**Background**
A rental firm hires out six-axis industrial robot arms for loading machines and stacking goods. Each arm is moved several times a year, set up by changing crews and now and then driven into its end of travel. Standstill costs the firm more than purchase, so this is a middle-to-premium machine.

**Goals**
- Carry 25 kg at 1,831 mm reach, measured from the base's turning axis to the wrist centre. The load's centre may lie 100 mm beyond the tool face and 100 mm off its axis.
- Work over at least 300° around the base. Reach 180°/s on the three main axes and 360°/s on the three wrist axes.
- Return to a taught point within ±0.1 mm.
- Bring a 40 mm bundle of the customer's hoses to the tool without a loop that machinery can catch.
- Survive a full-speed run into the end of travel on the main axes without damage to the main structure.
- Let a fitter change the shoulder and elbow motors on site without separating the arm. Flexing cables last 10,000 hours.

**Constraints**
- 2,000 arms a year.
- At most 280 kg, lifted by workshop hoist.
- The foot stands on a 400 mm square pedestal with four M16 threads on a 298 mm square. Cable sockets may overhang at the rear.
- The tool face follows ISO 9409-1-80-6-M8, to suit the firm's grippers.
- The firm's control cabinets supply 200 V three-phase servo power. Mean draw is about 1 kW.
- Dry, dusty halls at 0 to 40 °C; no washing down.
- The maker is a machine builder that casts, machines and assembles. It can't make servo motors, precision reducers or crossed-axis gear sets, and assembly is by hand with a hoist.

**Design reasoning**

**What 25 kg asks of each axis**

The payload weighs 245 N. Its centre lies √(190² + 100²) = 215 mm from the wrist centre. At full stretch that puts it 840 + 916 + 215 = 1,971 mm from the shoulder and 1,131 mm from the elbow. Link weights are estimates.

| Axis | Gravity asks | Rated torque | Ratio | Speed |
|---|---|---|---|---|
| J1 | none | 980 N m | 134 | 210°/s |
| J2 | 483 + about 760 = 1,240 N m | 1,500 | 141 | 210 |
| J3 | 277 + about 210 = 487 | 500 | 111 | 265 |
| J4 | about 60 | 105 | 80 | 420 |
| J5 | about 56 | 70 | 82 | 420 |
| J6 | 245 N × 0.1 m = 25 | 38 | 40 | 880 |

J3 is the tight one. Its 13 N m of margin would vanish with 1.5 kg more at the wrist, so the castings from the elbow outward are aluminium. J1 works only against inertia: at about 205 kg m², its 2,450 N m peak gives 12 rad/s², or full speed in 0.3 s.

The J1 main bearing sees about 1,330 N m of tilt at rest and is rated for 2,450. The controller holds J2 to 2,300 N m in ordinary moves. Its 3,060 N m peak is kept for emergency stops; for a moment the bearing takes 4,900.

**Getting a 40 mm hose bundle past the wrist**

| Choice | At the brief's limits | Result |
|---|---|---|
| Hoses outside | a bend radius of 5 × 40 mm makes a loop 400 mm across | catches machinery |
| Nested drive tubes round the hoses | two 3 mm tubes with 2 mm gaps on a 54 mm pipe reach 74 mm, inside an 80 mm hub | 3 mm a side left, too little for bearings |
| Wrist motors beside the hoses, offset-axis gears | 50 mm free from elbow to tool face | chosen |
| Forked lower arm | about 490 mm wide round the same elbow, and its cross-tie blocks folding | rejected |
| Lower arm on one side | elbow box ends 124 mm from the middle plane, arm face starts at 137 | chosen; J3 swings 303° |
| Hollow motor on the J1 axis | bundles of 13 and 10 mm fill 37 % of a 27 mm sleeve | too full to twist freely |
| J1 motor beside the axis | the same bundles fill 10 % of a 52 mm tube | chosen |

The two wrist motors lie lengthwise in a bay on the forearm's side. Their hypoid pinions pass the axis of the ring gears at 27 mm on one side and 18 mm on the other, which leaves room for both sets of bearings side by side. The price is motor weight in the forearm, which J3 carries.

**Gearing and lost motion**

J1 to J3 use bought cycloidal reducers with built-in main bearings. J1's spur pair comes before its reducer: 0.08 mm of play at 80 mm radius, divided by 36.75, is 0.05 mm at the tool face. After the reducer it would be 1.9 mm.

J4 takes a 5:1 spur pair and a 48:3 hypoid pair round an 80 mm bore. J5 takes 4:1 and 41:2. J6 takes 2:1, 1:1, 40:3 and a 1.5:1 bevel pair. Steel shims, picked at assembly, set the play of the ring and bevel gears. The J5 pair still has 0.06 mm at 36 mm radius, or 0.15 mm at the tool face when the load changes sides. J4's pair has as much at 42 mm radius, or 0.13 mm with the hand bent square. That is too much, and J1's 0.05 mm can come on top. So the controller brings each axis to a taught point from the same side, and points are taught with the load in the gripper, so that the same flanks touch. Before release the return is to be measured cold and warm.

**Running into the end of travel**

J1 to J3 have hard stops 1.4 to 2° past their ranges. The J1 pin is 28 mm thick. Peak torque puts 2,450 / 0.16 = 15.3 kN on it, up to 40 mm from its root, which gives about 285 MPa. Structural steel S355, which yields at 345 MPa, bears that, yet bends in a full-speed run and can be renewed. A hard pin would pass the blow to the castings. But such a run brings ½ × 205 × 3.67² = 1,380 J. At yield the pin takes up 1,260 N m × 0.85 rad = 1,070 J, then slips off the lug. It must be thicker: 32 mm would take 1,600 J.

**Pieces and processes at 2,000 a year**

| Pieces | Material | Process and what it asks |
|---|---|---|
| Base, turret | ductile iron | sand casting round cores, milled; draft and 3 mm stock on most faces |
| Lower arm, elbow housing | aluminium A356 | cored sand casting; the arm's 12 mm flanks feed its port rims |
| Forearm, wrist and tilting housings, J4 carrier, connector box | aluminium A356 | gravity die casting, milled |
| Turret cover, dome, J4 and forearm covers | ABS | injection moulding, 3 mm walls |
| Spur gears | 16MnCr5 | hobbed, case-hardened, ground |
| J1 cable tube, J4 and J5 hubs, J4 sleeve, tool flange | steel C45 | turned; seal lands hardened and ground |
| J6 drive shaft, J5 seal ring | 42CrMo4 | turned; the shaft's key seats milled, the ring hardened and ground |
| Motor plate, J6 gear box and lid | aluminium 6061-T6 | milled from plate |
| Flat covers of arm, elbow and wrist; brackets | 5052-H32; S235 | laser-cut; brackets folded |
| Gaskets, grommets | NBR, foam | die-cut |

Motors with brakes and absolute encoders, reducers, hypoid and bevel sets, bearings, seals and sockets are bought.

**Heat**

No fans are fitted, because they would draw in dust. The J1 to J4 motors bolt to castings, and the J5 motor to the 12 mm motor plate. The J6 motor stands on a lid whose two feet are screwed, on heat-conducting paste, to ledges in the forearm. How warm the motors get at 40 °C, above all J3's under its closed dome, is still to be worked out.

**Cables that twist and can be changed**

Wires, 3 mm cables and an air hose run loose and greased through J1, J2 and J3, clamped untwisted at mid-range. J2 and J3 have hollow motors, with a 27 mm sleeve through motor and reducer. The harness parts at plugs right behind these motors, and J4's leads at the J4 motor, so either motor draws off while the lower arm stays shut.

At J4 the wrist cables lie in 1,460 mm of corrugated conduit. It winds round the central pipe like a clock spring over ±200°.

J3 has the least margin: an estimated 570° of twist a metre, where the cable bears 600. The arm harness is therefore a wear part, planned for renewal at 15,000 hours.

**Assembly and service**

1. The centre gear and J1 reducer go under the turret, and the base is bolted on from below.
2. The J2 reducer and motors follow, then the lower arm, bolted through its shoulder port.
3. The elbow is hung on and the J4 gears and forearm are fitted.
4. The wrist, built on a bench with its motors, is bolted to the forearm.
5. Harnesses, covers and zero settings come last.

Grease inlets and outlets are reached from outside or under a cover.

**Check against the brief**

| Target | Verdict |
|---|---|
| 25 kg with offset centre | to be tested; at rest J3 stands at 97 % of its rating with estimated link weights, and the customer's hoses come on top. Both are to be weighed; above 500 N m J3 needs a stronger motor, within its reducer's 570 |
| 1,831 mm reach | met: 75 + 840 + 916 |
| 300° round the base | met, 340°; with J1 beyond -90°, J2 is held to 140° forward to clear the battery case |
| 180 and 360°/s | met, 210 and 420 at the slowest axes |
| ±0.1 mm | missed by sum when the load changes sides, 0.15 mm from J5 and 0.13 mm from J4, so the shims must bring the play of both pairs down to 0.015 mm without binding, which with J1's 0.05 mm leaves √(0.04² + 0.08²) = 0.09 mm; otherwise to be tested; play at J4 and J5 is the risk |
| 40 mm hose bundle | fits the straight passage, 50 mm free; missed with the wrist far over: a 90° bend on a 200 mm radius needs 200 mm beyond the wrist centre, and the tool face is 90 mm away. Thin, loose hoses to be tested. Question to the buyer: can each hose be 18 mm at most and left untied, as 5 × 18 = 90 mm? At J5's full 145° even these need 285 mm, so that stays missed; with them fitted the controller must hold J5 to 90°, a limit not in the model yet. Nor is a guide from floor to elbow that keeps the hoses' slack past J1 to J3 from catching; it must be added |
| End-of-travel run | missed by sum at J1 until its pin is thicker; J2, J3 and the blow on the castings are still to be worked out, then all three tested |
| Motor change on site | not met yet: the motors draw off with the arm whole, but the brake comes off with the motor. The manual therefore has the gripper's load taken off and the arm beyond the joint hung from a hoist first; before release this is still to be tried at both joints |
| Cables for 10,000 h | to be tested, above all J3 and the J4 conduit |
| 280 kg | met, 250 kg |
| Pedestal and M16 pattern | met: 343 mm foot, 298 mm square |
| Tool face | met: six M8 and an 8 mm pin hole on an 80 mm circle, 100 mm rim, 50 mm bore |
| 200 V, 1 kW mean | voltage met; draw to be tested |
| Hoist | missed until the turret has its lifting frame; then to be tested |
| Dust, 0 to 40 °C | to be tested; the forearm cover, dome and flat arm covers lie on gaskets, the turret and J4 motor covers don't, and no protection class is claimed |
| Cost | not costed |

Lifting is a weak spot for a rental arm. There are only two eyes, and the mass centre lies above the line through them. The turret cover must come off and the slings must cross round the lower arm. Before release the turret needs a lifting frame with its eyes above the mass centre, bolted on for the lift and taken off before the arm moves, and a trial lift. The frame's seat on the turret, its way past the lower arm and the arm's pose for the lift are still to be worked out. The model still has only the two eyes and lacks this frame, as it lacks the thin, loose hoses.

design.py (build123d, millimetres) builds the pieces and their assembly, and ends with product, the parts list, where each made piece names the folder of its shop programs. Its other words: bodies: what moves as one, the first standing still; joins: how the copies of a body hold; joints: a tree, each at 0 in the pose drawn; couples: gears, screws, belts and cables; order: each copy with the way it comes from, and how far; show: about six seconds of the product at work; stands: false if it is held, hung or bolted down; mounted: what a wall, door or bench holds; carries: the load of its use; yearly: how many are made in a year; spec: the ratings, loads, sizes and flows of such a product; drives: what moves each axis; tools: tool points with their payload; harnesses: wires and cables with their ends, holds and runs, cut to length; tolerances: datums, sizes and fits that matter, by piece. Part 1 of 5:

FILE: design.py
"""Six-axis hollow-wrist handling robot: 25 kg payload, 1831 mm reach.

Each link is drawn in its own frame, with -x forward and the lower arm on the +y side.
An outline is a list of circles (u, v, radius), anticlockwise, that a belt runs round; a negative radius is a hollow.
A turned profile is a start and a list of steps (diameter, up to).
"""
import math
from functools import cache
from typing import NamedTuple

from build123d import *


# ---------------------------------------------------------------- kinds of feature
PITCH = {3: 0.5, 4: 0.7, 5: 0.8, 6: 1, 8: 1.25, 10: 1.5, 12: 1.75, 16: 2}  # ISO metric coarse
TAP_DRILL = {3: 2.5, 4: 3.3, 5: 4.2, 6: 5, 8: 6.8, 10: 8.5, 12: 10.2}
CLEAR = {3: 3.4, 4: 4.5, 5: 5.5, 6: 6.6, 8: 9, 10: 11, 12: 13.5, 16: 18}
CAP_HEAD = {3: (5.5, 2.5), 4: (7, 3), 5: (8.5, 4), 6: (10, 5), 8: (13, 6), 10: (16, 8), 12: (18, 10), 16: (24, 14)}  # ISO 4762: head, key
BUTTON_HEAD = {4: (7.6, 2.2, 2.5), 5: (9.5, 2.75, 3), 6: (10.5, 3.3, 4)}  # ISO 7380: head, height, key
KEYS = {9: (3, 1.8, 1.4), 12: (4, 2.5, 1.8), 19: (6, 3.5, 2.8), 25: (8, 4, 3.3)}  # DIN 6885 by shaft: width, depth in shaft and in hub
DRAFT, STOCK, LEAD_IN, SHELL, JIG_POINT = 2, 3, 0.5, 3, 118
TAPER = math.tan(math.radians(DRAFT))
SEAL_CONE = 2  # length to rise of the cone that leads a shaft into a lip seal
GATE_WIDTH, GATE_LAP, GATE_RELIEF = 12, 1.5, 2  # a cover's gate laps the outer half of its rim, and what lies under it is relieved
UP = (Align.CENTER, Align.CENTER, Align.MIN)


class Facing(NamedTuple):
    """A face that is open at both ends, milled flat over the span (u0, v0, u1, v1)."""
    plane: Plane
    span: tuple
    stock: float = STOCK


class Pocket(NamedTuple):
    """An outline milled down to the plane from a height above it."""
    plane: Plane
    outline: list
    height: float


class Bore(NamedTuple):
    """A round seat from top to bottom below the plane; open is the diameter that is free before it is cut. A fit has a lead-in."""
    plane: Plane
    d: float
    top: float
    bottom: float
    open: float = 0
    fit: bool = False
    at: tuple = (0, 0)


class Spigot(NamedTuple):
    """An outside diameter, milled from the plane down."""
    plane: Plane
    d: float
    depth: float


class Holes(NamedTuple):
    """Drilled, tapped or reamed holes; sink is a counterbore (diameter, height above the plane), passage a deeper tap drill, fine a pitch that isn't the coarse one, point the drill's angle, grade the reamer's."""
    plane: Plane
    points: list
    d: float
    depth: float
    kind: str = "drill"
    through: bool = True
    sink: tuple = ()
    passage: float = 0
    fine: float = 0
    point: float = 140
    grade: str = "H7"

    @property
    def pitch(self):
        return self.fine or PITCH.get(self.d, 0)

    @property
    def drill(self):
        return {"tap": self.d - self.fine if self.fine else TAP_DRILL.get(self.d), "ream": self.d - 0.2, "drill": self.d}[self.kind]

    @property
    def cut_depth(self):
        return self.depth + self.through * (2.2 * self.pitch if self.kind == "tap" else 1)

    @property
    def drill_depth(self):
        return self.passage or self.cut_depth + {"tap": 2 * self.pitch, "ream": 1, "drill": 0}[self.kind]


class Turned(NamedTuple):
    """A turned profile; cone is how much the radius of its far end is eased for a seal's lip."""
    start: float
    outside: list
    inside: list = []
    edge: float = LEAD_IN
    cone: float = 0


class Gear(NamedTuple):
    module: float
    teeth: int
    face: tuple
    blank: Turned
    keyed: bool = True


class Hypoid(NamedTuple):
    """A face ring and its cylindrical pinion: axial module, offset of the axes, the teeth's inner radius on the ring and their span on the pinion, and its bearings."""
    teeth: int
    starts: int
    module: float
    offset: float
    tip_r: float
    inner_r: float
    head: tuple
    bearing: tuple

    @property
    def hand(self):
        return math.copysign(1, self.offset)

    @property
    def lead(self):
        return self.hand * math.pi * self.module * self.starts

    @property
    def ratio(self):
        return self.teeth / self.starts

    @property
    def rise(self):
        """Of the pinion's axis over the ring's tips; the teeth work two modules deep."""
        return self.tip_r - 2 * self.module


class Servo(NamedTuple):
    """An AC servo motor; lengths are the ends of stator, brake and encoder, and sockets (mouth, way out, width, height, depth).
    A neck on the encoder's cap carries the cable's clamp; teeth are those of a pinion shaft."""
    name: str
    frame: float
    flange: float
    lengths: tuple
    pilot: float
    circle: float
    screw: int
    shaft: tuple
    bore: float
    block: tuple
    sockets: tuple
    kg: float
    neck: float = 0
    teeth: Gear = None


class Reducer(NamedTuple):
    """A two-stage cycloidal reducer with its main bearing and lip seal; bolt rings are (circle, count, thread).
    Grease passes along the cranks to a groove of radius grease_r in the output face."""
    name: str
    case: Turned
    carrier: Turned
    gear: Turned
    case_bolts: tuple
    grip: float
    carrier_bolts: tuple
    kg: float
    grease_r: float


class Socket(NamedTuple):
    """A heavy-duty bulkhead socket: its place on the connector box, and the span of its screws along its length."""
    at: tuple
    span: float

    def outline(self, less, width, r):
        half = (self.span - less) / 2
        return oblong(-half, -width / 2, half, width / 2, r)

    @property
    def holes(self):
        return both_sides((self.span / 2, SOCKET_SCREWS / 2), (-self.span / 2, SOCKET_SCREWS / 2))


def tapped(plane, points, d, depth, through=False, **more):
    return Holes(plane, points, d, depth, "tap", through, **more)


def zero_mark(plane, at=(0, 0), **more):
    """One of two witness dots that line up across a joint at its zero"""
    return Holes(plane, [at], 3, 1.5, through=False, **more)


def polar(r, angle, at=(0, 0)):
    return at[0] + r * math.cos(math.radians(angle)), at[1] + r * math.sin(math.radians(angle))


def ring(circle, count, first=None, at=(0, 0)):
    return [polar(circle / 2, (180 / count if first is None else first) + 360 * k / count, at) for k in range(count)]


def oblong(u0, v0, u1, v1, r):
    return [(u0 + r, v0 + r, r), (u1 - r, v0 + r, r), (u1 - r, v1 - r, r), (u0 + r, v1 - r, r)]


def octagon(half, flat, r):
    a, b = half - r, flat - 0.4 * r
    return [(u, v, r) for u, v in ((a, -b), (a, b), (b, a), (-b, a), (-a, b), (-a, -b), (-b, -a), (b, -a))]


def gate_relief(at, angle):
    """A bay in an outline's straight edge, which looks toward the angle, for the stub of a gate."""
    corners = ((-GATE_WIDTH, SHELL), (-GATE_WIDTH / 2, -GATE_RELIEF), (GATE_WIDTH / 2, -GATE_RELIEF), (GATE_WIDTH, SHELL))
    return [(*polar(along, angle + 90, polar(-max(r, 0), angle, at)), r) for along, r in corners]


def inset(outline, by):
    return [(u, v, r - by) for u, v, r in outline]


def flipped(items):
    """Points or an outline as seen from the other side of their plane."""
    return [(u, -v, *rest) for u, v, *rest in items][::-1]


def both_sides(*points):
    return [(u, side * v) for u, v in points for side in (1, -1)]


def level(z, x=0, y=0):
    return Plane((x, y, z), (1, 0, 0), (0, 0, 1))


def near(y, x=0, z=0):
    return Plane((x, y, z), (1, 0, 0), (0, -1, 0))


def rear(x, y=0, z=0):
    return Plane((x, y, z), (0, 1, 0), (1, 0, 0))


def back(plane):
    return Plane(plane.origin, plane.x_dir, -plane.z_dir)


def far(y, x=0, z=0):
    return back(near(y, x, z))


# ---------------------------------------------------------------- skeleton
SHOULDER = (-75, 425)
LOWER_ARM, ELBOW_OFFSET, FOREARM, FLANGE_FACE = 840, 215, 890, 90
ARM_LEAN, FOREARM_DIP, WRIST_DIP = 25, 48.5, 53
J2_BACK, J2_FORWARD, J2_MARK_ANGLE = 100, 160, 20
BED_PLATE = 25  # the site's plate that the floor bolts screw into
STAND = Pos(0, 0, BED_PLATE)
ARM = STAND * Pos(SHOULDER[0], 0, SHOULDER[1]) * Rot(0, ARM_LEAN, 0)
ELBOW = ARM * Pos(0, 0, LOWER_ARM) * Rot(0, -ARM_LEAN - FOREARM_DIP, 0)
FORE = ELBOW * Pos(-FOREARM, 0, ELBOW_OFFSET)
HAND = FORE * Rot(0, -WRIST_DIP, 0)

# ---------------------------------------------------------------- bought drives
# Motors have shaft seals. The through bores of the J2 and J3 units are made to order; their input gears go on warm, with sealant, and drive by two flats.
MOTOR_SPIGOT, MOTOR_WALL, MOTOR_CORD = 3, 12, 1.5
PRESSURE, BACKLASH, MESH_PLAY = math.radians(20), 0.02, 0.06  # spur teeth are thinned by a share of the module; the play of a lapped pair is in mm
SHIM = 0.5  # graded by 0.02; a gear's shim is picked from the measured stack and the mounting distance marked on its pair
MOTOR_SEAT = MOTOR_SPIGOT + 0.8 * MOTOR_CORD  # the spigot squeezes its O-ring by a fifth
PILOT_PLAY, BEARING_FIT, SOFT_FIT = 0.06, 0.01, 0.15
SLIDE_FIT, TIGHT_FIT, CLAMP_GAP, NIP = 0.02, 0.04, 0.3, 0.03  # a clamp's flange stays clear, so that its screws load the bearing ring
DOWEL_SLIDES, DOWEL_ZONE, CLOSE_PAIR_ZONE = "H8", 0.02, 0.016  # a dowel is pressed into H7 in one piece and enters H8 in the other; the holes' position zones, for wide and for close pairs
PUSH_FIT = 0.01  # the slim crossed roller rings of J5 and J6 slide into their seats (g5, H6) and are held by their clamps alone
SLEEVE_TUBE, SLEEVE_D, SLEEVE_BORE = 30, 29.9, 27  # the cable sleeves turn with the J2 and J3 outputs
# Two seals in a row sit in each of these outputs and run on the ground nose of the input gear; behind them, drains lead into the lower arm.
SLEEVE_SEAL, SEAL_DRAINS, DRAIN_D = (40, 52, 7), ring(41, 6), 4
GREASE_GROOVE, GREASE_HOLE = (6, 4), 5
J1_SERVO = Servo("AC servo motor 200 V 2.5 kW, 9 N m, 5000 rpm, with 90 V brake and absolute encoder", 130, 12, (110, 145, 175), 110, 145, 8, (19, 45), 0,
                 ((-32, -99, 62), (32, -64, 100)), (((-14, -82, 100), (0, 0, 1), 28, 0, 12), ((17, -79, 100), (0, 0, 1), 15, 0, 9)), 11)
J2_SERVO = Servo("hollow-shaft AC servo motor 200 V 3.5 kW, 13.3 N m, 5000 rpm, with 90 V brake and absolute encoder", 130, 12, (134, 165, 190), 110, 145, 8, (40, 40), 32,
                 ((-40, -103, 50), (-14, -64, 114)), (((-14, -86, 96), (1, 0, 0), 28, 0, 12), ((-14, -86, 66), (1, 0, 0), 15, 0, 9)), 14)
J3_SERVO = Servo("hollow-shaft AC servo motor 200 V 1.5 kW, 5.7 N m, 5000 rpm, with 90 V brake and absolute encoder", 100, 10, (84, 112, 136), 95, 115, 8, (40, 42), 32,
                 ((-66, -22, 12), (-49, 22, 32)), (((-59, -10, 32), (0, 0, 1), 9.6, 13.8, 9), ((-59, 11, 32), (0, 0, 1), 6.9, 9.9, 6)), 5.5, neck=18)
J4_SERVO = Servo("AC servo motor 200 V 0.6 kW, 1.7 N m, 6000 rpm, with 90 V brake and absolute encoder", 60, 6, (62, 84, 100), 50, 70, 5, (9, 27), 0,
                 ((-17, -42, 7), (-5, -29, 40)), (((-5, -36, 16), (1, 0, 0), 13.8, 9.6, 9), ((-5, -36, 32), (1, 0, 0), 9.9, 6.9, 6)), 1.8)
WRIST_SERVO = Servo("AC servo motor 200 V 0.5 kW, 1.5 N m, 6000 rpm, with 90 V brake and absolute encoder", 60, 6, (62, 84, 100), 50, 70, 5, (9, 27), 0,
                    ((29, -17, 38), (43, 17, 58)), (((36.5, -8, 58), (0, 0, 1), 9.6, 13.8, 9), ((36.5, 9, 58), (0, 0, 1), 6.9, 9.9, 6)), 1.7)
J5_MOTOR_TEETH = Gear(0.6, 17, (0, 12), Turned(0, [(11.4, 12)]), False)
J5_SERVO = WRIST_SERVO._replace(name="AC servo motor 200 V 0.4 kW, 1.3 N m, 6000 rpm, with hardened pinion shaft, 90 V brake and absolute encoder", kg=1.6, teeth=J5_MOTOR_TEETH)
# The centre gear's bearings are pressed on the J1 input; both outer rings slide into their seats, and a wave washer holds the lower one on its shoulder.
J1_REDUCER = Reducer("hollow two-stage cycloidal reducer 36.75:1, 980 N m, with seal and main bearing for 2450 N m, 4900 momentary", Turned(-8, [(210, 0), (250, 22), (210, 72)]),
                     Turned(-4, [(180, 86)], [(100 + SLIDE_FIT, 8), (92, 10), (82, 26), (66, 86)]), Turned(-51, [(80 + BEARING_FIT, -41), (80, -22), (104, -16), (84, -2), (80 + BEARING_FIT, 24)], [(64, 24)]), (230, 12, 10), 22, (140, 10, 12), 21, 56)
J2_REDUCER = Reducer("through-bore two-stage cycloidal reducer 141:1, 1500 N m, with main bearing and seal", Turned(-52, [(182, 0), (222, 22)]),
                     Turned(-50, [(160, 29)], [(SLEEVE_SEAL[1], -8), (46, 1), (SLEEVE_D - TIGHT_FIT, 26), (SLEEVE_BORE, 29)]),
                     Turned(-58, [(50, -23), (SLEEVE_SEAL[0], -3)], [(40 - BEARING_FIT, -28), (32, -3)], cone=2), (202, 16, 10), 11, (128, 12, 12), 14.5, 50)
J3_REDUCER = Reducer("through-bore two-stage cycloidal reducer 111:1, 570 N m, with main bearing and seal", Turned(-14, [(126, 0), (156, 36), (132, 46)]),
                     Turned(-12, [(112, 54)], [(SLEEVE_SEAL[1], 22), (46, 31), (SLEEVE_D - TIGHT_FIT, 51), (SLEEVE_BORE, 54)]),
                     Turned(-28, [(50, 7), (SLEEVE_SEAL[0], 27)], [(40 - BEARING_FIT, 2), (32, 27)], cone=2), (142, 12, 6), 29, (86, 12, 8), 6.5, 33)
J1_PINION = Gear(2, 22, (0, 18), Turned(0, [(48, 18)], [(19, 18)], 0.3))
CENTRE_GEAR = Gear(2, 80, (0, 16), Turned(0, [(164, 16), (85, 19)], [(80.02, 19)], 0.3), False)
WRIST_PINION = Gear(1, 20, (0, 14), Turned(0, [(22, 14)], [(9, 14)], 0.3))
J4_WHEEL = Gear(1, 100, (0, 12), Turned(0, [(102, 12), (32, 14)], [(25, 14)], 0.3))
WRIST_WHEEL = Gear(1, 40, (10, 20), Turned(0, [(20, 10), (42, 20)], [(12, 20)], 0.3))
J5_WHEEL = WRIST_WHEEL._replace(module=J5_MOTOR_TEETH.module, teeth=68)
TRANSFER_GEAR = Gear(1, 30, (10, 20), Turned(0, [(20, 10), (32, 20)], [(12, 20)], 0.3))
J1_RATIO, J2_RATIO, J3_RATIO, J6_BEVEL, BEVEL_MODULE = 36.75, 141, 111, (36, 24), 2.4
J4_HYPOID = Hypoid(48, 3, 1.75, -25, 13, 66, (58, 85), (25, 47, 15))
J5_HYPOID = Hypoid(41, 2, 1.75, -27, 9.9, 42, (36, 58), (20, 42, 15))
J6_HYPOID = Hypoid(40, 3, 1.15, 18, 9.9, 28, (16, 39), (20, 37, 12))

# ---------------------------------------------------------------- base
FOOT, FOOT_HOLES, FOOT_T, BASE_SHOULDER, BASE_TOP, DRUM_R, BASE_WALL = 343, 298, 22, 150, 215, 135, 18
SKIRT_LOW, SKIRT_HIGH, SOLE, SOLE_T = (160, 102), (138, 57), 165, 18  # half width and half flat
DECK, J1_SEAT, DRUM_BORE = (104, 134), 131, 255
TUNNEL_HALF, TUNNEL = 114, oblong(-84, 24, 84, 96, 12)
FRONT_LUG, FRONT_LUG_Z = [(-158, 0, 20), (-120, 0, 26)], (120, 146)
CLIP_POST = (108, -16, 62)
J1_STOP_R, J1_STOP_ANGLE, J1_LUG_TOP, J1_BUTTRESS_TOP = 160, -30, 202, 182  # the turret's pin meets the lug 1.4 degrees past each end of the range
J1_LUG, J1_BUTTRESS = [(*polar(r, J1_STOP_ANGLE), 11.5) for r in (128, 168)], [(*polar(150, J1_STOP_ANGLE), 24)]
BASE_MARK = zero_mark(far(DRUM_R, 0, BASE_TOP - 7), point=JIG_POINT)
SKIRT_LEAN = math.degrees(math.atan2(SKIRT_LOW[0] - SKIRT_HIGH[0], BASE_SHOULDER - SOLE_T))
SIDE_PLATE, SIDE_PLATE_T, SIDE_PLATE_UP, SIDE_WINDOW = oblong(-43, -35, 43, 35, 14), 2, 61, 46
SIDE_FACES = [Plane(Rot(0, 0, turn) * Pos(0, -SKIRT_LOW[0], SOLE_T) * Rot(90 - SKIRT_LEAN, 0, 0) * Pos(0, SIDE_PLATE_UP, -2)) for turn in (0, 180)]
SIDE_TAPS = [tapped(face, [(-36, 0), (36, 0)], 5, BASE_WALL - 1, True) for face in SIDE_FACES]
FLOOR_HOLES = Holes(level(FOOT_T), both_sides((FOOT_HOLES / 2, FOOT_HOLES / 2), (-FOOT_HOLES / 2, FOOT_HOLES / 2)), CLEAR[16], 0, through=False, sink=(36, STOCK))
DECK_HOLES = Holes(back(level(DECK[0])), ring(*J1_REDUCER.carrier_bolts[:2]), CLEAR[12], DECK[1] - DECK[0] + STOCK + 1)
TUBE_TAPS = tapped(back(level(DECK[0])), ring(76, 4), 5, 10)
BOX_TAPS = tapped(rear(FOOT / 2), [(y, z) for y in (-103, 103) for z in (30, 128)], 6, 14)
BASE_CLIP_TAP = tapped(back(level(CLIP_POST[2], *CLIP_POST[:2])), [(0, 0)], 5, 12)
EARTH_TAP = BASE_CLIP_TAP._replace(points=[(15, 0)])
DECK_DRAINS = Holes(level(DECK[1] + STOCK), ring(226, 4), 8, DECK[1] - DECK[0] + 2 * STOCK)  # also hold the casting on the mill
J1_GREASE_AT, J1_GREASE_Z = polar(J1_REDUCER.grease_r, 68), 121  # fresh grease enters under the reducer and leaves by the turret
J1_GREASE_WAY = Holes(level(J1_SEAT), [J1_GREASE_AT], GREASE_HOLE, J1_SEAT - J1_GREASE_Z, through=False)
BASE_PLUG = tapped(far(144, J1_GREASE_AT[0], J1_GREASE_Z), [(0, 0)], 8, 12, passage=94, point=JIG_POINT)
BASE_CUTS = [
    Facing(back(level(0)), (-175, -180, 183, 175), 6), Bore(back(level(DECK[0])), 162, -STOCK, 0, 54), Bore(BASE_CLIP_TAP.plane, 56, -STOCK, 0, at=(0, -8)),
    Holes(back(level(0)), FLOOR_HOLES.points, CLEAR[16], FOOT_T + STOCK), DECK_HOLES, TUBE_TAPS, BASE_CLIP_TAP, EARTH_TAP,
    Bore(level(BASE_TOP), 290, -STOCK, 0, 240), Bore(level(BASE_TOP), DRUM_BORE, 0, 34, DRUM_BORE - 2 * STOCK),
    Bore(level(DECK[1]), 196, -STOCK, 0, 54), Bore(level(DECK[1]), 180, 0, DECK[1] - J1_SEAT, 54, True), Bore(level(J1_SEAT), 60, 0, J1_SEAT - DECK[0] + 1, 54, True),
    J1_GREASE_WAY, FLOOR_HOLES, Facing(rear(FOOT / 2), (-120, -5, 120, 156), 6), BOX_TAPS,
    *(cut for face, taps in zip(SIDE_FACES, SIDE_TAPS) for cut in (Pocket(face, inset(SIDE_PLATE, -1), 2), Bore(face, SIDE_WINDOW, 0, BASE_WALL), taps))]
J1_TUBE = Turned(-4, [(88, 0), (59.97, 178)], [(52, 178)], 1, 2)
J1_TUBE_CUTS = [Holes(back(level(J1_TUBE.start)), TUBE_TAPS.points, CLEAR[5], 4)]

GASKET_T, FOAM_T, FOAM_GAP, GROMMET_T, MOTOR_LEAD = 1, 2, 1.4, 8, 5.5
BOX_DEPTH, BOX_WALL, BOX_FLANGE_T = 60, 5, 8
BOX = STAND * Location(rear(FOOT / 2 + GASKET_T))
BOX_FLANGE, BOX_BODY = oblong(-112, 8, 112, 150, 10), oblong(-94, 10, 94, 148, 14)
POWER_SOCKET = Socket((-29, 41), 103)  # size 16 B bulkhead housing, holes 103 x 32
SIGNAL_SOCKET = Socket((-32, 116), 83)  # size 10 B bulkhead housing, holes 83 x 32
SOCKETS, SOCKET_SCREWS = [POWER_SOCKET, SIGNAL_SOCKET], 32
SOCKET_CUTOUT, SOCKET_FLANGE, SOCKET_BODY, SOCKET_INSERT = (17, 35, 5), (-10, 43, 4), (10, 41, 5), (19, 34, 5)  # shorter than the screws' span by, width, corner
LEVER_WIDTH, LEVER_T, LEVER_PEG, LEVER_GRIP = 57, 2, (-24.5, 12), (10.5, 21)  # a locking lever swings over each short end; beyond the screws, and height
BOARD_AT, BOARD_OUTLINE, BOARD_T, BOARD_HOLES = (48, 72, 47), oblong(-30, -35, 30, 35, 2), 1.6, both_sides((25, 30), (-25, 30))
BATTERY_SEAT = Plane((0, 145, 32), (1, 0, 0), (0, 1, 0))
SOCKET_TAPS = tapped(level(BOX_DEPTH), [(socket.at[0] + u, socket.at[1] + v) for socket in SOCKETS for u, v in socket.holes], 4, 7, True)
BOARD_TAPS = tapped(level(BOX_DEPTH, *BOARD_AT[:2]), BOARD_HOLES, 3, BOX_DEPTH - BOARD_AT[2], True)
BATTERY_TAPS = tapped(BATTERY_SEAT, [(-80, 0), (80, 0)], 4, 10, True)
BATTERY_LEAD, BATTERY_NECK = (40, 0), 9
AIR_INLET = tapped(level(BOX_DEPTH), [(48, 26)], 12, 7, True, fine=1)
BOX_CUTS = [
    Facing(back(level(0)), (-116, -152, 116, -4)),
    Facing(level(BOX_DEPTH), (-94, 10, 94, 148), 2), *(Pocket(level(BOX_DEPTH - 8, *socket.at), socket.outline(*SOCKET_CUTOUT), 8) for socket in SOCKETS),
    SOCKET_TAPS, BOARD_TAPS, AIR_INLET, Holes(back(level(0)), flipped(BOX_TAPS.points), CLEAR[6], BOX_FLANGE_T),
    Pocket(BATTERY_SEAT, oblong(-106, -40, 106, 22, 11), 4), BATTERY_TAPS, Holes(BATTERY_SEAT, [BATTERY_LEAD], 12, 10)]

# ---------------------------------------------------------------- turret
TURRET_FOOT, TURRET_PARTING, TURRET_FLOOR, UPRIGHT, UPRIGHT_R = 217, 276, 283, (32, 100), 120
TURRET_DISC = [(TURRET_FOOT - STOCK, 0, 134), (226, 0, 135), (250, -10, 146), (TURRET_PARTING, -10, 147), (TURRET_FLOOR + STOCK, -10, 146.5)]  # z, centre y, radius
UPRIGHT_FOOT, UPRIGHT_STOCK, UPRIGHT_WEB = (-199, 96), 8, 50
UPRIGHT_POCKETS = [[(-178, 298, 8), (-122, 298, 8), (-178, 346, 8)], [(-42, 298, 8), (66, 298, 8), (57, 324, 8), (2, 324, 8)]]
REAR_LOBE, REAR_LUG = [(146, -92, 24), (177, -73, 19), (150, 12, 24), (60, -30, 84)], [(166, -52, 17), (110, -36, 24)]
SIDE_LOBES = [[(-50, -112, 22), (-8, -138, 22), (28, -138, 22), (66, -102, 22)], [(-98, -76, 20), (-78, -122, 20), (-30, -124, 20)]]  # their flanks run out into the disc
J1_MOTOR_ANGLE = -22
J1_MOTOR_AT = polar(J1_PINION.module * (J1_PINION.teeth + CENTRE_GEAR.teeth) / 2, J1_MOTOR_ANGLE)
J1_FACE, J2_FACE, J2_MOTOR_FACE = back(level(TURRET_FOOT)), far(UPRIGHT[1], *SHOULDER), near(UPRIGHT[0], *SHOULDER)
J1_MOTOR_FACE = level(TURRET_FLOOR, *J1_MOTOR_AT)
J2_SEAT = 2 - J2_REDUCER.case.start
J2_WALL = UPRIGHT[1] - UPRIGHT[0] - J2_SEAT
J1_CASE_TAPS = tapped(J1_FACE, ring(*J1_REDUCER.case_bolts[:2], 15 - J1_MOTOR_ANGLE), 10, 19)
J2_CASE_TAPS = tapped(J2_FACE, ring(*J2_REDUCER.case_bolts[:2]), 10, 22)
J1_MOTOR_TAPS, J2_MOTOR_TAPS = tapped(J1_MOTOR_FACE, ring(J1_SERVO.circle, 4), 8, 18), tapped(J2_MOTOR_FACE, ring(J2_SERVO.circle, 4), 8, J2_WALL, True)
# The stop pins are of ductile steel: they bear a drive's peak torque unharmed, take up a run at full speed by bending, and are then renewed.
BUFFER_R, STOP_PIN_R, STOP_LEAD = 137, 126, 18  # the buffer meets a pin 2 degrees past each end of the range
BUFFER_D, BUFFER_SEAT, STOP_PIN_D, J1_PIN_SEAT, J2_PIN_SEAT = 48, 28, 28, 43, 51
STOP_PIN = Turned(0, [(STOP_PIN_D + TIGHT_FIT, 84)], edge=1)
J1_PIN_FACE, J1_PIN_AT = back(level(229)), polar(J1_STOP_R, J1_STOP_ANGLE + 180)
STOP_SEATS = [Bore(J1_PIN_FACE, STOP_PIN_D, 0, J1_PIN_SEAT, 0, True, flipped([J1_PIN_AT])[0]),
              *(Bore(J2_FACE, STOP_PIN_D, 0, J2_PIN_SEAT, 0, True, polar(STOP_PIN_R, -90 + a)) for a in (J2_BACK + STOP_LEAD, -J2_FORWARD - STOP_LEAD))]
EYES = [(-126, 66, 528), (180, -76, TURRET_FLOOR)]  # lifted with the turret cover off; the two slings are crossed round the lower arm, so that the robot can't roll
EYE_TURN = math.degrees(math.atan2(EYES[1][1] - EYES[0][1], EYES[1][0] - EYES[0][0]))  # both rings stand in the plane of the slings
EYE_TAPS = [tapped(level(z, x, y), [(0, 0)], 10, 20, sink=seat) for (x, y, z), seat in zip(EYES, ((40, 16), ()))]
TURRET_CLIP_TAP, FLOOR_CLIP_TAP = (tapped(plane, [(0, 0)], 5, 12) for plane in (near(UPRIGHT[0], 22, 462), level(TURRET_FLOOR, -42, -116)))
GREASE_WAY = (10, -70)
TURRET_PLUGS = [tapped(near(-155, GREASE_WAY[0], 266), [(0, 0)], 8, 10, sink=(15, 7), passage=87), tapped(level(543, SHOULDER[0], 45), [(0, 0)], 8, 10, sink=(14, 4), passage=40)]  # grease outlet of J1 and inlet of J2
HOOD_RIM, HOOD_CROWN, HOOD_CROWN_R, HOOD_FRONT = UPRIGHT[0] - 0.5, (-50, -205, 400), 600, -194
HOOD = [(HOOD_FRONT + 20, 270, 20), (200, 270, 20), (205, 400, 30), (85, 435, 122), (40, 259, 300), (HOOD_FRONT + 122, 423, 122)]
HOOD_BROW = (HOOD_FRONT + 166, 384, 166)
HOOD_OPENING = [(-230, 200, 10), (290, 200, 10), (290, 520, 10), (214, 520, 10), (90, 394, -36), (-82, 338, 14), (-144, 316, -14), (-230, 292, 10)]
HOOD_EDGE, SHUT_OFF = -180, 3  # the opening has its size at this y, and leans so that the mould's halves shut on each other there
BRACKET_W, STAY_W, BRACKET_T, BRACKET_H, BRACKET_TAP, BRACKET_FOOT, STAY_FOOT, FOOT_END, COVER_SCREW = 20, 30, 4, 30, 21, 24, 70, 7, 4
STAY_ANGLE, STAY_GAP = 98, 0.4  # the flat stay touches the arched cover at its edges
HOOD_SEATS = [((HOOD_FRONT + SHELL, z), 180, BRACKET_FOOT) for z in (325, 405)] + [(polar(HOOD[4][2] - SHELL - STAY_GAP, STAY_ANGLE, HOOD[4]), STAY_ANGLE, STAY_FOOT)]  # place, way out, foot


def bracket_taps(plane, seats):
    return tapped(plane, [polar(FOOT_END - foot, angle, at) for at, angle, foot in seats], 5, 10)


def bracket_places(plane, seats):
    return [Location(plane) * Pos(*at) * Rot(0, 0, angle) for at, angle, _ in seats]


BRACKET_FACE = Rot(0, 90 - DRAFT, 0) * Pos(-BRACKET_TAP, 0, 0)
HOOD_TAPS, HOOD_BRACKETS = bracket_taps(near(UPRIGHT[0]), HOOD_SEATS), bracket_places(near(UPRIGHT[0]), HOOD_SEATS)
HOOD_HOLES = [Holes(Plane(at * BRACKET_FACE).offset(SHELL + gap), [(0, 0)], CLEAR[COVER_SCREW], SHELL) for at, gap in zip(HOOD_BRACKETS, (0, 0, STAY_GAP))]
CLAMP_HOLES = Holes(J1_FACE, [J1_CASE_TAPS.points[k] for k in (1, 2, 4)], TAP_DRILL[10], 60)  # hold the casting on the mill
J1_SEAL_Z = TURRET_FLOOR - 4
TURRET_MARKS = [zero_mark(plane, point=JIG_POINT) for plane in (far(134.6, 0, TURRET_FOOT + 5), Plane(Pos(SHOULDER[0], 92, SHOULDER[1]) * Rot(0, J2_MARK_ANGLE, 0)).offset(UPRIGHT_R))]
TURRET_CUTS = [
    Facing(J1_FACE, (-136, -136, 136, 136)), Bore(J1_FACE, 210, 0, 9, 168, True), Bore(J1_FACE, 172, 9, 40, 94), Bore(J1_FACE, 100 + SLIDE_FIT, 40, 53, 66, True), STOP_SEATS[0],
    Bore(J1_FACE, 72, 53, J1_SEAL_Z - TURRET_FOOT, 66, True), J1_CASE_TAPS, CLAMP_HOLES, Holes(J1_FACE.offset(-40), flipped([GREASE_WAY]), TAP_DRILL[10], 11, through=False),
    Facing(far(UPRIGHT[1]), (-205, -552, 104, -286.5), UPRIGHT_STOCK), Bore(J2_FACE, 182, 0, J2_SEAT, 84, True), J2_CASE_TAPS,
    Bore(J2_FACE, STOP_PIN_D + 10, -24, 0, at=STOP_SEATS[2].at), *STOP_SEATS[1:],
    Facing(near(UPRIGHT[0]), (-205, 300, 104, 552), UPRIGHT_STOCK), Bore(J2_MOTOR_FACE, J2_SERVO.pilot, 0, MOTOR_SEAT, 84, True), J2_MOTOR_TAPS, HOOD_TAPS, TURRET_CLIP_TAP, TURRET_PLUGS[0],
    Facing(level(TURRET_FLOOR + STOCK), (-205, -34, 110, 29), 14), Facing(level(TURRET_FLOOR), (-205, -162, 200, 29)), Bore(J1_MOTOR_FACE, J1_SERVO.pilot, 0, MOTOR_SEAT, 0, True), Bore(J1_MOTOR_FACE, 50, MOTOR_SEAT, 46),
    Bore(J1_MOTOR_FACE, 30, 46, 58), J1_MOTOR_TAPS, FLOOR_CLIP_TAP, *EYE_TAPS, TURRET_PLUGS[1]]
CENTRE_GEAR_Z = TURRET_FOOT + 22
CENTRE_GEAR_CUTS = [tapped(back(level(0)), ring(94, 6), 5, 16, True)]

# ---------------------------------------------------------------- lower arm
ARM_OUTLINE = [(0, 0, 125), (-1341, 350, 1500), (0, LOWER_ARM, 78), (-926, 450, -900)]
ARM_FACE, ARM_PARTING, ARM_BACK, ARM_THINNING, ARM_WALL, ARM_EDGES = 137, 155, 240, 2, 10, (10, 28)
ARM_FLANK, PORT_RIM = 12, 15  # flanks and back are thicker than the face, so that they feed the rims of the ports
ARM_FLOOR, CORE_PLUG_AT, CORE_PLUG_D = 151, (47, 597), 46
CLIP_BOSSES = [(63, 323), (62, 517)]
ARM_HUBS = [((0, 0), 100, 126, J2_REDUCER), ((0, LOWER_ARM), 66, 122, J3_REDUCER)]  # centre, radius, face
ARM_PORTS = [((0, 0), 154, 246, 8), ((63, 345), 106, 234, 6), ((62, 495), 106, 229, 6), ((0, LOWER_ARM), 106, 217, 6)]  # centre, bore, face, screws
CAP_T, CAP_LAP = 3, 13
ARM_PADS = [((110, 544), (121, 495)), ((120, 335), (114, 285))]
PAD_R, PAD_H = 15, 2.5
ARM_HUB_HOLES = [Holes(near(face + 3, *at), ring(*unit.carrier_bolts[:2]), CLEAR[unit.carrier_bolts[2]], ARM_FLOOR - face) for at, _, face, unit in ARM_HUBS]
CAP_TAPS = [tapped(far(face, *at), ring(bore + CAP_LAP, count), 4, 10) for at, bore, face, count in ARM_PORTS]
BUFFER_FACE = near(ARM_FACE - 1, 0, BUFFER_R)
BUFFER_TAP = tapped(BUFFER_FACE.offset(-BUFFER_SEAT), [(0, 0)], 10, 19, True)
BUFFER = Turned(0, [(BUFFER_D - PILOT_PLAY, BUFFER_SEAT + 24)], [(11, BUFFER_SEAT + 9), (18, BUFFER_SEAT + 24)], 1)
ARM_CLIP_TAPS = tapped(far(ARM_FLOOR + 10, 8), flipped(CLIP_BOSSES)[::-1], 5, 12)
ARM_EARTH_TAP = tapped(far(ARM_FLOOR + 10, *CLIP_BOSSES[0]), [(4, 13)], 5, 12)
J3_MARK = (-43, -99.4)
ARM_MARKS = [zero_mark(near(ARM_FACE), at) for at in (polar(UPRIGHT_R + 2, 90 - J2_MARK_ANGLE), (J3_MARK[0], LOWER_ARM + J3_MARK[1]))]
# Spent grease leaves the J2 and J3 reducers on their output side, by the two ends of the arm
ARM_GREASE_Y, ARM_ENDS = 144.5, [(-1, ARM_OUTLINE[0][2]), (1, ARM_OUTLINE[2][2])]  # way along the arm, radius
ARM_GREASE_WAYS = [Holes(near(face + 3, *at), [(0, side * unit.grease_r)], GREASE_HOLE, ARM_GREASE_Y - face - 3, through=False) for (at, _, face, unit), (side, _) in zip(ARM_HUBS, ARM_ENDS)]
ARM_PLUGS = [tapped(Plane((0, ARM_GREASE_Y, at[1] + side * r), (1, 0, 0), (0, 0, side)), [(0, 0)], 8, 13, passage=r - unit.grease_r + 2, point=JIG_POINT) for (at, _, _, unit), (side, r) in zip(ARM_HUBS, ARM_ENDS)]
ARM_CUTS = [
    *(cut for at, r, face, unit in ARM_HUBS for cut in (Bore(near(face, *at), 2 * r + 8, -STOCK, 0, 54), Bore(near(face, *at), unit.carrier.outside[0][0], 0, 3, 54, True))), *ARM_HUB_HOLES, *ARM_GREASE_WAYS,
    Bore(BUFFER_FACE, 58, -STOCK, 0), Bore(BUFFER_FACE, BUFFER_D, 0, BUFFER_SEAT, 0, True), BUFFER_TAP, Bore(near(ARM_FACE, *CORE_PLUG_AT), CORE_PLUG_D, 0, ARM_WALL + 2, 40, True),
    *(tapped(near(ARM_FACE - PAD_H), list(pad), 8, 12) for pad in ARM_PADS), *ARM_MARKS,
    *(Bore(far(face, *at), bore + 44, -STOCK, 0, bore) for at, bore, face, _ in ARM_PORTS), *CAP_TAPS,
    *(Bore(far(ARM_FLOOR, *at), unit.carrier_bolts[0] + 2 * unit.carrier_bolts[2], -STOCK, 0, 54) for at, _, _, unit in ARM_HUBS),
    *(Bore(far(ARM_FLOOR + 10, *at), 50, -STOCK, 0) for at in CLIP_BOSSES), ARM_CLIP_TAPS, ARM_EARTH_TAP]

# ---------------------------------------------------------------- elbow
PLATE_FACES, PLATE_CAST = (31, 71), (33, 69)
PLATE = [(27, -38, 56), (38, 49, 45), (-100, 139, -45), (-170, 135, 22), (-250, 135, 20), (-218, 96, 50), (-65, 67, 161)]
DRUM_REAR, DRUM_KNEE, DRUM_FRONT, J4_DRUM_R, DRUM_NOSE_R = -140, -208, -282, 106, 83
DRUM_SECTION = [(0, 0, J4_DRUM_R), (27, 108, 10), (-27, 108, 10)]
DRUM_AS_CAST, DRUM_TOP = [(0, 0, J4_DRUM_R), (24, 110.5, 10), (0, 111.5, 10), (-24, 110.5, 10)], ELBOW_OFFSET + 118
DRUM_NOSE = [(0, 0, DRUM_NOSE_R - 2), (20, 70, 10), (0, 72, 10), (-20, 70, 10)]
PEDESTAL_POCKET = [(-38, 88, 9), (12, 84, 9), (12, 100, 9), (-46, 105, 9)]
PEDESTAL_DRAINS = Holes(rear(-235), [corner[:2] for corner in PEDESTAL_POCKET], 6, 44)  # also hold the casting on the mill
J4_SLANT, CARRIER_SEAT = 32, 130
SLANT = Plane(Pos(0, 0, ELBOW_OFFSET) * Rot(90 + J4_SLANT, 0, 0))
CARRIER = [(-279, 60, 8), (-279, -16, 8), (-246, -78, 8), (-149, -78, 8), (-149, 46, 8), (-198, 84, 8)]
CARRIER_ROOT = [(-281, 240, 8), (-281, 128, 8), (-250, 72, 8), (-142, 72, 8), (-142, 280, 8), (-205, 310, 8)]
CARRIER_WEB = [(-270, 235, 8), (-272, 130, 8), (-246, 71, 8), (-146, 70, 8), (-148, 270, 8), (-205, 290, 8)]
J4_PINION_AT = (-208, -J4_HYPOID.offset)
J4_MOTOR_AT = polar((WRIST_PINION.teeth + J4_WHEEL.teeth) / 2, -74, J4_PINION_AT)
J4_BEARING_X, J4_BEARING, J4_INNER_BOLTS, J4_OUTER_BOLTS = -258, (85, 165, 22), ring(99, 10), ring(148, 10)
COIL_FLOOR, COIL_BORE, GEAR_BORE = -186, 190, 176
J3_FACE, J3_MOTOR_FACE = far(PLATE_FACES[1]), near(PLATE_FACES[0])
J4_REAR, J4_FRONT, CARRIER_FACE = rear(DRUM_REAR, 0, ELBOW_OFFSET), back(rear(DRUM_FRONT, 0, ELBOW_OFFSET)), SLANT.offset(CARRIER_SEAT)
DOME = [(22, -36, 48), (30, 38, 40), (-55, 18, 60), (-148, 8, 19), (-62, 20, 104)]
J3_MOTOR_PAD, DOME_RIM = [*DOME[:2], (-34, 48, 30), (-48, -54, 30)], PLATE_FACES[0] - FOAM_GAP
DOME_TOP = [(-2, -8, 12), (0, 8, 12), (-14, 7, 13), (-28, 1, 10), (-15, -3, 17)]
DOME_SKIRT, DOME_ROWS = -62, [(-100, 0.09), (-135, 0.22), (-158, 0.42), (-171, 0.7), (-176, 1)]  # the crown meets the skirt in a crease; y, share of the way to the top's outline
DOME_NOTCH = (Plane((-95, DOME_RIM, 61), (0, -1, 0), (-5, 0, 8)), 52, 9)  # on the rim, length, radius
DOME_GATE = (0, DOME[0][1] - DOME[0][2])
DOME_SEATS = [((-50, -84 + SHELL), -90, BRACKET_FOOT), ((-22, -84 + SHELL), -90, BRACKET_FOOT), ((-18, 78 - SHELL), 90, BRACKET_FOOT)]
DOME_TAPS, DOME_BRACKETS = bracket_taps(J3_MOTOR_FACE, DOME_SEATS), bracket_places(J3_MOTOR_FACE, DOME_SEATS)
DOME_HOLES = [Holes(Plane(at * BRACKET_FACE).offset(SHELL), [(0, 0)], CLEAR[COVER_SCREW], SHELL) for at in DOME_BRACKETS]
CABLE_POCKET, CABLE_DUCT = [(-104, -30, 14), (-104, 30, 14), (-130, 14, 14), (-126, -24, 14)], ((-126, 50, 14), (-168, 50, 146), 10)
# On its far side the plate carries a closed box that runs from the J3 reducer up into the drum, against sideways bending
NECK_BOX = [(-42, -81, 7), (0, 0, -84), (-42, 81, 7), (-121, 109, -20), (-155, 186, 14), (-204, 186, 14), (-226, 94, 14), (-160, 74, -6), (-138, -52, 16), (-80, -57, 30)]
NECK_TOP, NECK_WALL, NECK_FRONT = 124, 12, -151
NECK_ROOM, NECK_POCKET = [(-88, -63, 8), (0, 0, -99), (-88, 64, 8), (-134, 64, 8), (-135, -50, 8)], [(-170, 108, 12), (-170, 150, 12), (-198, 150, 12), (-208, 108, 12)]
J3_CASE_TAPS, J3_MOTOR_TAPS = tapped(J3_FACE, ring(*J3_REDUCER.case_bolts[:2]), 6, 13), tapped(J3_MOTOR_FACE, ring(J3_SERVO.circle, 4), 8, 24, True)

CARRIER_TAPS = tapped(CARRIER_FACE, [(-269, 22), (-246, -26), (-232, -66), (-156, -70), (-153, 0)], 6, 15)
CARRIER_RIM_TAPS, RIM_GRIP = tapped(CARRIER_FACE, [(-250, 68), (-198, 83.5), (-152, 46)], 6, 16), 5.8  # their screws lie sunk under the cover's rim
CARRIER_DOWELS = Holes(CARRIER_FACE, [(-272, 48), (-240, -48)], 6, 9, "ream", False, grade=DOWEL_SLIDES)
J4_BEARING_HOLES = Holes(J4_FRONT.offset(-6), J4_OUTER_BOLTS, CLEAR[5], 19, sink=(10, 8))
REAR_COVER_TAPS = tapped(J4_REAR, ring(201, 8), 4, 10)
J3_STOP_AT, J3_STOP_T, J3_PIN_D = (-244, 13.5), 25, 24  # the buffer on the pin meets the lower arm 2 degrees past each end of the range
J3_STOP_PIN, J3_BUFFER = Turned(0, [(J3_PIN_D, 108)], edge=1), Turned(71, [(44, 107)], [(J3_PIN_D - 0.5, 107)], 1)
J3_STOP_BOLTS = [(-193, -3), (-173, 57), (-235, 60)]
J3_STOP_TAPS, J3_STOP_DOWELS = tapped(J3_FACE, flipped(J3_STOP_BOLTS), 10, 23), Holes(J3_FACE, flipped([(-219, 38), (-181, 26)]), 10, 16, "ream", False)
J3_STOP_BLOCK = flipped([(*J3_STOP_AT, 22), *((*at, 13) for at in J3_STOP_BOLTS)])
J3_STOP_CUTS = [Holes(level(J3_STOP_T), J3_STOP_TAPS.points, CLEAR[10], J3_STOP_T), Holes(level(J3_STOP_T), J3_STOP_DOWELS.points, 10, J3_STOP_T, "ream"),
                Bore(level(J3_STOP_T), J3_PIN_D - TIGHT_FIT, 0, J3_STOP_T + 0.5, 0, True, flipped([J3_STOP_AT])[0])]
TOOL_SOCKET_TAP = tapped(back(rear(NECK_FRONT, 98, -28)), [(0, 0)], 16, 10, True, fine=1.5)  # 24 V, signals and air for the tool
AIR_OUTLET = tapped(back(rear(NECK_FRONT, 86, -47)), [(0, 0)], 12, 10, True, fine=1)
EDGE_TAPS = tapped(level(93.4, 0, 50), [(-13, 0), (-45, 0)], 5, 10)  # for the clamps of the tool's leads
NOSE_PAD, J4_MARK_Z = 88, 12
ELBOW_MARKS = [zero_mark(plane, point=JIG_POINT) for plane in (back(level(J3_MARK[1], J3_MARK[0], 50)), near(-NOSE_PAD, -276.5, ELBOW_OFFSET + J4_MARK_Z))]
ELBOW_PLUGS = [tapped(near(-60, -228, 291), [(0, 0)], 8, 10, sink=(12, 20), passage=24), tapped(rear(81, 44, 0), [(0, 0)], 8, 10, sink=(14, 3), passage=52),  # grease inlets of J4 and J3
               tapped(far(97, -228, ELBOW_OFFSET), [(0, 0)], 8, 9, True, sink=(12, 8))]  # outlet of J4
PARTITION_TAP = tapped(level(DRUM_TOP), [(COIL_FLOOR + 5.5, 0)], 8, DRUM_TOP - ELBOW_OFFSET - COIL_BORE / 2, True)
ELBOW_CUTS = [
    Bore(J3_FACE, 164, -STOCK, 0, 60), Bore(J3_FACE, 126, 0, 16, 60, True), J3_CASE_TAPS, Pocket(J3_FACE, inset(J3_STOP_BLOCK, -5), STOCK), J3_STOP_TAPS, J3_STOP_DOWELS, ELBOW_PLUGS[2],
    Pocket(J3_FACE.offset(2), oblong(NECK_FRONT - 24, 2, NECK_FRONT, 80, 11), NECK_TOP - PLATE_FACES[1]),
    Pocket(J3_MOTOR_FACE, inset(J3_MOTOR_PAD, -3), STOCK), Bore(J3_MOTOR_FACE, J3_SERVO.pilot, 0, MOTOR_SEAT, 60, True), J3_MOTOR_TAPS, DOME_TAPS, ELBOW_PLUGS[0],
    Pocket(J4_REAR, [(-66, -62, 48), (0, 0, 108), (30, 110, 14), (-40, 110, 14), (-110, 40, 30)], 8), Bore(J4_REAR, COIL_BORE, 0, DRUM_REAR - COIL_FLOOR, GEAR_BORE, True),
    Bore(J4_REAR, J4_BEARING[1], 99, DRUM_REAR - J4_BEARING_X, 120, True), REAR_COVER_TAPS, ELBOW_PLUGS[1],
    Bore(J4_FRONT, 172, -9, 0, 120), Bore(J4_FRONT, 130, 0, 12, 120, True), J4_BEARING_HOLES,
    Facing(level(DRUM_TOP), (-220, -45, -130, 45), 6), tapped(level(DRUM_TOP), both_sides((-154, 18), (-194, 18)), 8, 12), PARTITION_TAP,  # equipment face
    Pocket(CARRIER_FACE, inset(CARRIER, -8), STOCK), Pocket(CARRIER_FACE.offset(-21), [(*J4_PINION_AT, 53), (*J4_MOTOR_AT, 14)], 21), Bore(CARRIER_FACE, 34, 21, 56, at=J4_PINION_AT), CARRIER_TAPS, CARRIER_RIM_TAPS, CARRIER_DOWELS]
CARRIER_BOSS, TAPER_BEARING, TAPER_SPACING = (29, 54), J4_HYPOID.bearing, 23
TAPER_CUP = (11.5, 37.5, 16)  # 32005 X: width, least bore and angle of the raceway
J4_COVER_ROWS = [(0, CARRIER), (42, [(-256, 42, 8), (-256, -22, 8), (-234, -74, 8), (-151, -74, 8), (-151, 28, 8), (-200, 55, 8)]),
                 (108, [(-221, -4, 8), (-223, -34, 8), (-221, -62, 8), (-160, -62, 8), (-160, -4, 8), (-192, -1, 8)])]
J4_COVER_TAPS, J4_COVER_SIDES = tapped(level(MOTOR_WALL), [(-211, 81.5), (-280, -4), (-148, 24)], 4, MOTOR_WALL, True), (106, 180, 0)
J4_MOTOR_TAPS = tapped(level(MOTOR_WALL, *J4_MOTOR_AT), ring(J4_SERVO.circle, 4), 5, MOTOR_WALL, True)
J4_COVER_NOTCH, WELL_R = (Plane((CARRIER[3][0] + 6, -69, 0), (0, 0, 1), (1, 0, 0)), 26, 8), 4.5
J4_COVER_GATE = (CARRIER[3][0] + CARRIER[3][2], -20)
CARRIER_CUTS = [
    Facing(back(level(0)), (-292, -94, -138, 88)), Bore(back(level(0)), TAPER_BEARING[1] - TIGHT_FIT, 0, TAPER_BEARING[2], 30, True, flipped([J4_PINION_AT])[0]),
    Holes(back(level(0)), flipped(CARRIER_TAPS.points + CARRIER_RIM_TAPS.points), CLEAR[6], 15), Holes(back(level(0)), flipped(CARRIER_DOWELS.points), 6, 15, "ream"), tapped(back(level(0)), flipped(J4_COVER_TAPS.points), 4, MOTOR_WALL, True),
    Bore(level(CARRIER_BOSS[1], *J4_PINION_AT), 64, -STOCK, 0), Bore(level(CARRIER_BOSS[1], *J4_PINION_AT), TAPER_BEARING[1] - TIGHT_FIT, 0, CARRIER_BOSS[1] - TAPER_SPACING, 30, True),
    Bore(level(TAPER_SPACING, *J4_PINION_AT), 40, 0, 9, 30), Pocket(level(MOTOR_WALL + 2, *J4_MOTOR_AT), oblong(-42, 10, 9, 31, 9), CARRIER_BOSS[1] - MOTOR_WALL),
    Pocket(level(MOTOR_WALL, *J4_MOTOR_AT), oblong(-40, -36, 36, 31, 6), 2), Bore(level(MOTOR_WALL, *J4_MOTOR_AT), J4_SERVO.pilot, 0, MOTOR_SEAT, 0, True), Bore(level(MOTOR_WALL, *J4_MOTOR_AT), 25, MOTOR_SEAT, 13), J4_MOTOR_TAPS,
    Holes(level(RIM_GRIP), CARRIER_RIM_TAPS.points, CLEAR[6], 0, through=False, sink=(11, MOTOR_WALL - RIM_GRIP))]
FOREARM_ROOT = 585
HUB_LENGTH = FOREARM - FOREARM_ROOT + J4_BEARING_X
J4_HUB = Turned(-3, [(84.98, 0), (146, 21), (110, HUB_LENGTH), (84.98, HUB_LENGTH + 4)], [(80, HUB_LENGTH + 4)])
J4_HUB_CUTS = [Holes(level(HUB_LENGTH), J4_INNER_BOLTS, CLEAR[6], HUB_LENGTH)]
RING_WEB, SLEEVE_SPIGOT = 8, 4
J4_SLEEVE = Turned(-SLEEVE_SPIGOT, [(84.98, 0), (112, 3), (85, 53)], [(80, 53)], cone=1.5)  # its spigot centres it in the ring gear
J4_SLEEVE_CUTS = [Holes(back(level(0)), J4_INNER_BOLTS, CLEAR[6], 3)]
PARTITION = Turned(0, [(COIL_BORE + 0.1, 11)], [(92, 2), (100, 11)])
COIL_START, COIL_R, COIL_TURNS, COIL_TOE_IN = 0, 82, 4, 10  # the clip points the wrist's cables inward, the way they wind
CONDUIT_BORE, CONDUIT_D = 10, 14  # a corrugated conduit stiffens the coil, so that it winds evenly like a clock spring
PARTITION_CUTS = [tapped(level(11), [polar(COIL_R - CONDUIT_D, COIL_START)], 5, 11, True)]
PIPE_D, PIPE_WALL, PIPE_BUSH_D, REAR_COVER_T = 54, 2, 60, 3
PIPE_CLAMPS, WRIST_BUNDLE = [(524, 0), (738, -150)], 8  # x and angle: one under the forearm cover, one under the rear cover
PIPE_LAY = (PIPE_D + WRIST_BUNDLE) / 2 + 1

# ---------------------------------------------------------------- forearm
WRIST_JOINT = 191
FOREARM_NOSE = WRIST_JOINT + MOTOR_WALL
FOREARM_ROWS = [(FOREARM_NOSE - 8, 64), (570, 75)]  # x, radius
FOREARM_WALL, FOREARM_FLAT, FLAT_END, FOREARM_SIDE, WRIST_BACK = 7, -48, 284, 58, 127
BAY = [(170, -53, 10), (500, -15, 48), (500, 15, 48), (170, 53, 10)]  # the motor bay on the far side
BAY_COVER_TAPS = tapped(far(FOREARM_SIDE), both_sides(*((222 + 93 * k, 55.5) for k in range(4))), 4, 10)
BAY_RIM, BAY_ARCH, BAY_GATE = BAY_COVER_TAPS.plane.offset(FOAM_GAP), rear(FOREARM_NOSE + FOAM_GAP), (360, BAY[2][1] + BAY[2][2] - 1)
BAY_GASKET = [(FOREARM_NOSE + 1, -61, 1), *inset(BAY[1:3], 1), *gate_relief(BAY_GATE, 90), (FOREARM_NOSE + 1, 61, 1),
              (FOREARM_NOSE + 1, 51, 1), (*BAY[2][:2], -35), (*BAY[1][:2], -35), (FOREARM_NOSE + 1, -51, 1)]
ARCH_GASKET = [(61, -60.5, 1), (105, -38, 22), (105, 38, 22), (61, 60.5, 1), (61, 57.5, 1), (105, 38, -17), (105, -38, -17), (61, -57.5, 1)]
JOINT_SECTION = [(105, -38, 22), (105, 38, 22), (0, 0, 63.5), (-40, 39, 8), (-40, -39, 8), (0, 0, 63.5)]
WRIST_BOLTS, WRIST_DOWELS, WRIST_SEAT = both_sides((-36, 35), (-12, 51), (12, 53)), both_sides((32, 54)), 178
FOREARM_FRONT = back(rear(FOREARM_NOSE))
FOREARM_PLUG = tapped(near(FOREARM_FLAT, 256, 36), [(0, 0)], 8, 10, True)  # for the leak test of the motor bay
FOREARM_CUTS = [
    Pocket(far(FOREARM_SIDE), inset(BAY, -1), 18), BAY_COVER_TAPS,
    Facing(rear(FOREARM_ROOT), (-76, -76, 76, 76), 6), Bore(rear(FOREARM_ROOT), 85, 0, 4, 80, True), tapped(rear(FOREARM_ROOT), J4_INNER_BOLTS, 6, 26, True),
    Facing(FOREARM_FRONT, (-50, -66, 62, 66), 6), tapped(FOREARM_FRONT, WRIST_BOLTS, 6, 17), Holes(FOREARM_FRONT, WRIST_DOWELS, 5, 9, "ream", False, grade=DOWEL_SLIDES), FOREARM_PLUG, zero_mark(near(-77, 577, J4_MARK_Z))]
J5_PINION_AT, J6_PINION_AT = (98, -J5_HYPOID.offset), (102, -J6_HYPOID.offset)  # the wrist's gear train
WRIST_PAIRS = {"J5": (J5_HYPOID, J5_PINION_AT), "J6": (J6_HYPOID, J6_PINION_AT)}
SPUR_CENTRES = (WRIST_PINION.teeth + WRIST_WHEEL.teeth) / 2
J5_CENTRES = J5_WHEEL.module * (J5_MOTOR_TEETH.teeth + J5_WHEEL.teeth) / 2
J5_MOTOR_AT, SHAFT_AT = polar(J5_CENTRES, 206, J5_PINION_AT), polar(SPUR_CENTRES, 196, J6_PINION_AT)
J6_MOTOR_AT = polar(SPUR_CENTRES, 90, SHAFT_AT)
GEAR_FLOOR, PINION_SEAT, GEAR_BOX_X, GEAR_BOX_T, GEAR_BOX_TOP = 166, 78, 336, 32, 108  # the J5 motor draws back clear of its seat before it meets the gear box
PILLARS, PILLAR_LENGTH, PILLAR_PILOT = [(43, -37), (GEAR_BOX_TOP - 7, -37), (32, 35)], GEAR_BOX_X - FOREARM_NOSE, (9, 3.5)
PILLAR = Turned(-PILLAR_PILOT[1], [(PILLAR_PILOT[0] - SLIDE_FIT, 0), (14, PILLAR_LENGTH), (PILLAR_PILOT[0] - SLIDE_FIT, PILLAR_LENGTH + PILLAR_PILOT[1])], edge=0.3)
PILLAR_CUTS = [tapped(level(PILLAR.outside[-1][1]), [(0, 0)], 6, 18), tapped(back(level(PILLAR.start)), [(0, 0)], 6, 18)]
GEAR_BOX = [(*PILLARS[0], 7), (*SHAFT_AT, 26), (*PILLARS[1], 7), (GEAR_BOX_TOP - 8, 28, 8), (*PILLARS[2], 7), (0, 0, -34)]
# The lid carries the J6 motor. Its two feet are screwed, on heat-conducting paste, to ledges in the forearm, which takes the motor's heat.
LID_X, LID_SOLE, LID_FOOT_T, LID_LENGTH, LID_HALF, LEDGE_T = GEAR_BOX_X + GEAR_BOX_T, 16, 9, 42, 46, 10
GEAR_LID = [(LID_SOLE + 2, 2 - LID_HALF, 2), (44, -LID_HALF - 34, -34), *GEAR_BOX[1:4], (36, LID_HALF - 6, 6), (LID_SOLE + 2, LID_HALF - 2, 2), (LID_SOLE + 2, 29, 2), (0, 0, -31), (LID_SOLE + 2, -29, 2)]
LID_FOOT_SCREWS = both_sides((24, 40), (36, 40))
LEDGES = [oblong(LID_X - 2, v, LID_X + LID_LENGTH + 2, v + 44, 5) for v in (29, -73)]
LEDGE_TAPS = tapped(far(LID_SOLE, LID_X), LID_FOOT_SCREWS, 5, LEDGE_T, True)
LEDGE_CUTS = [Pocket(LEDGE_TAPS.plane, oblong(-10, -LID_HALF - 2, LID_LENGTH + 10, LID_HALF + 2, 8.5), STOCK), LEDGE_TAPS]
LID_DOWELS = Holes(level(GEAR_BOX_T), [(43, -10), (84, 31)], 5, 13, "ream", False)
GEAR_BOX_PLUGS = [tapped(rear(GEAR_BOX_TOP, v, 20), [(0, 0)], 8, 10, passage=deep) for v, deep in ((-22, 16), (4, 24))]  # grease inlet and outlet
BAY_CLIP_TAP = tapped(rear(GEAR_BOX_TOP, 24, 25), [(0, 0)], 5, 10)
J5_MOTOR_TAPS, J6_MOTOR_TAPS = (tapped(level(MOTOR_WALL), ring(WRIST_SERVO.circle, 4, at=at), 5, MOTOR_WALL, True) for at in (J5_MOTOR_AT, J6_MOTOR_AT))
MOTOR_PLATE_HOLES = Holes(level(6), both_sides((114, 50), (52, 54)), CLEAR[5], 6, sink=(9, 6))
PILLAR_HOLES = Holes(back(level(4)), flipped(PILLARS), CLEAR[6], 5, sink=(11, 4))
PIPE_SEAT, PIPE_SCREW_AT = 10, 5
PIPE_TAP = tapped(back(rear(-37, 0, MOTOR_WALL - PIPE_SEAT + PIPE_SCREW_AT)), [(0, 0)], 4, 10, True, sink=(5.5, 11))
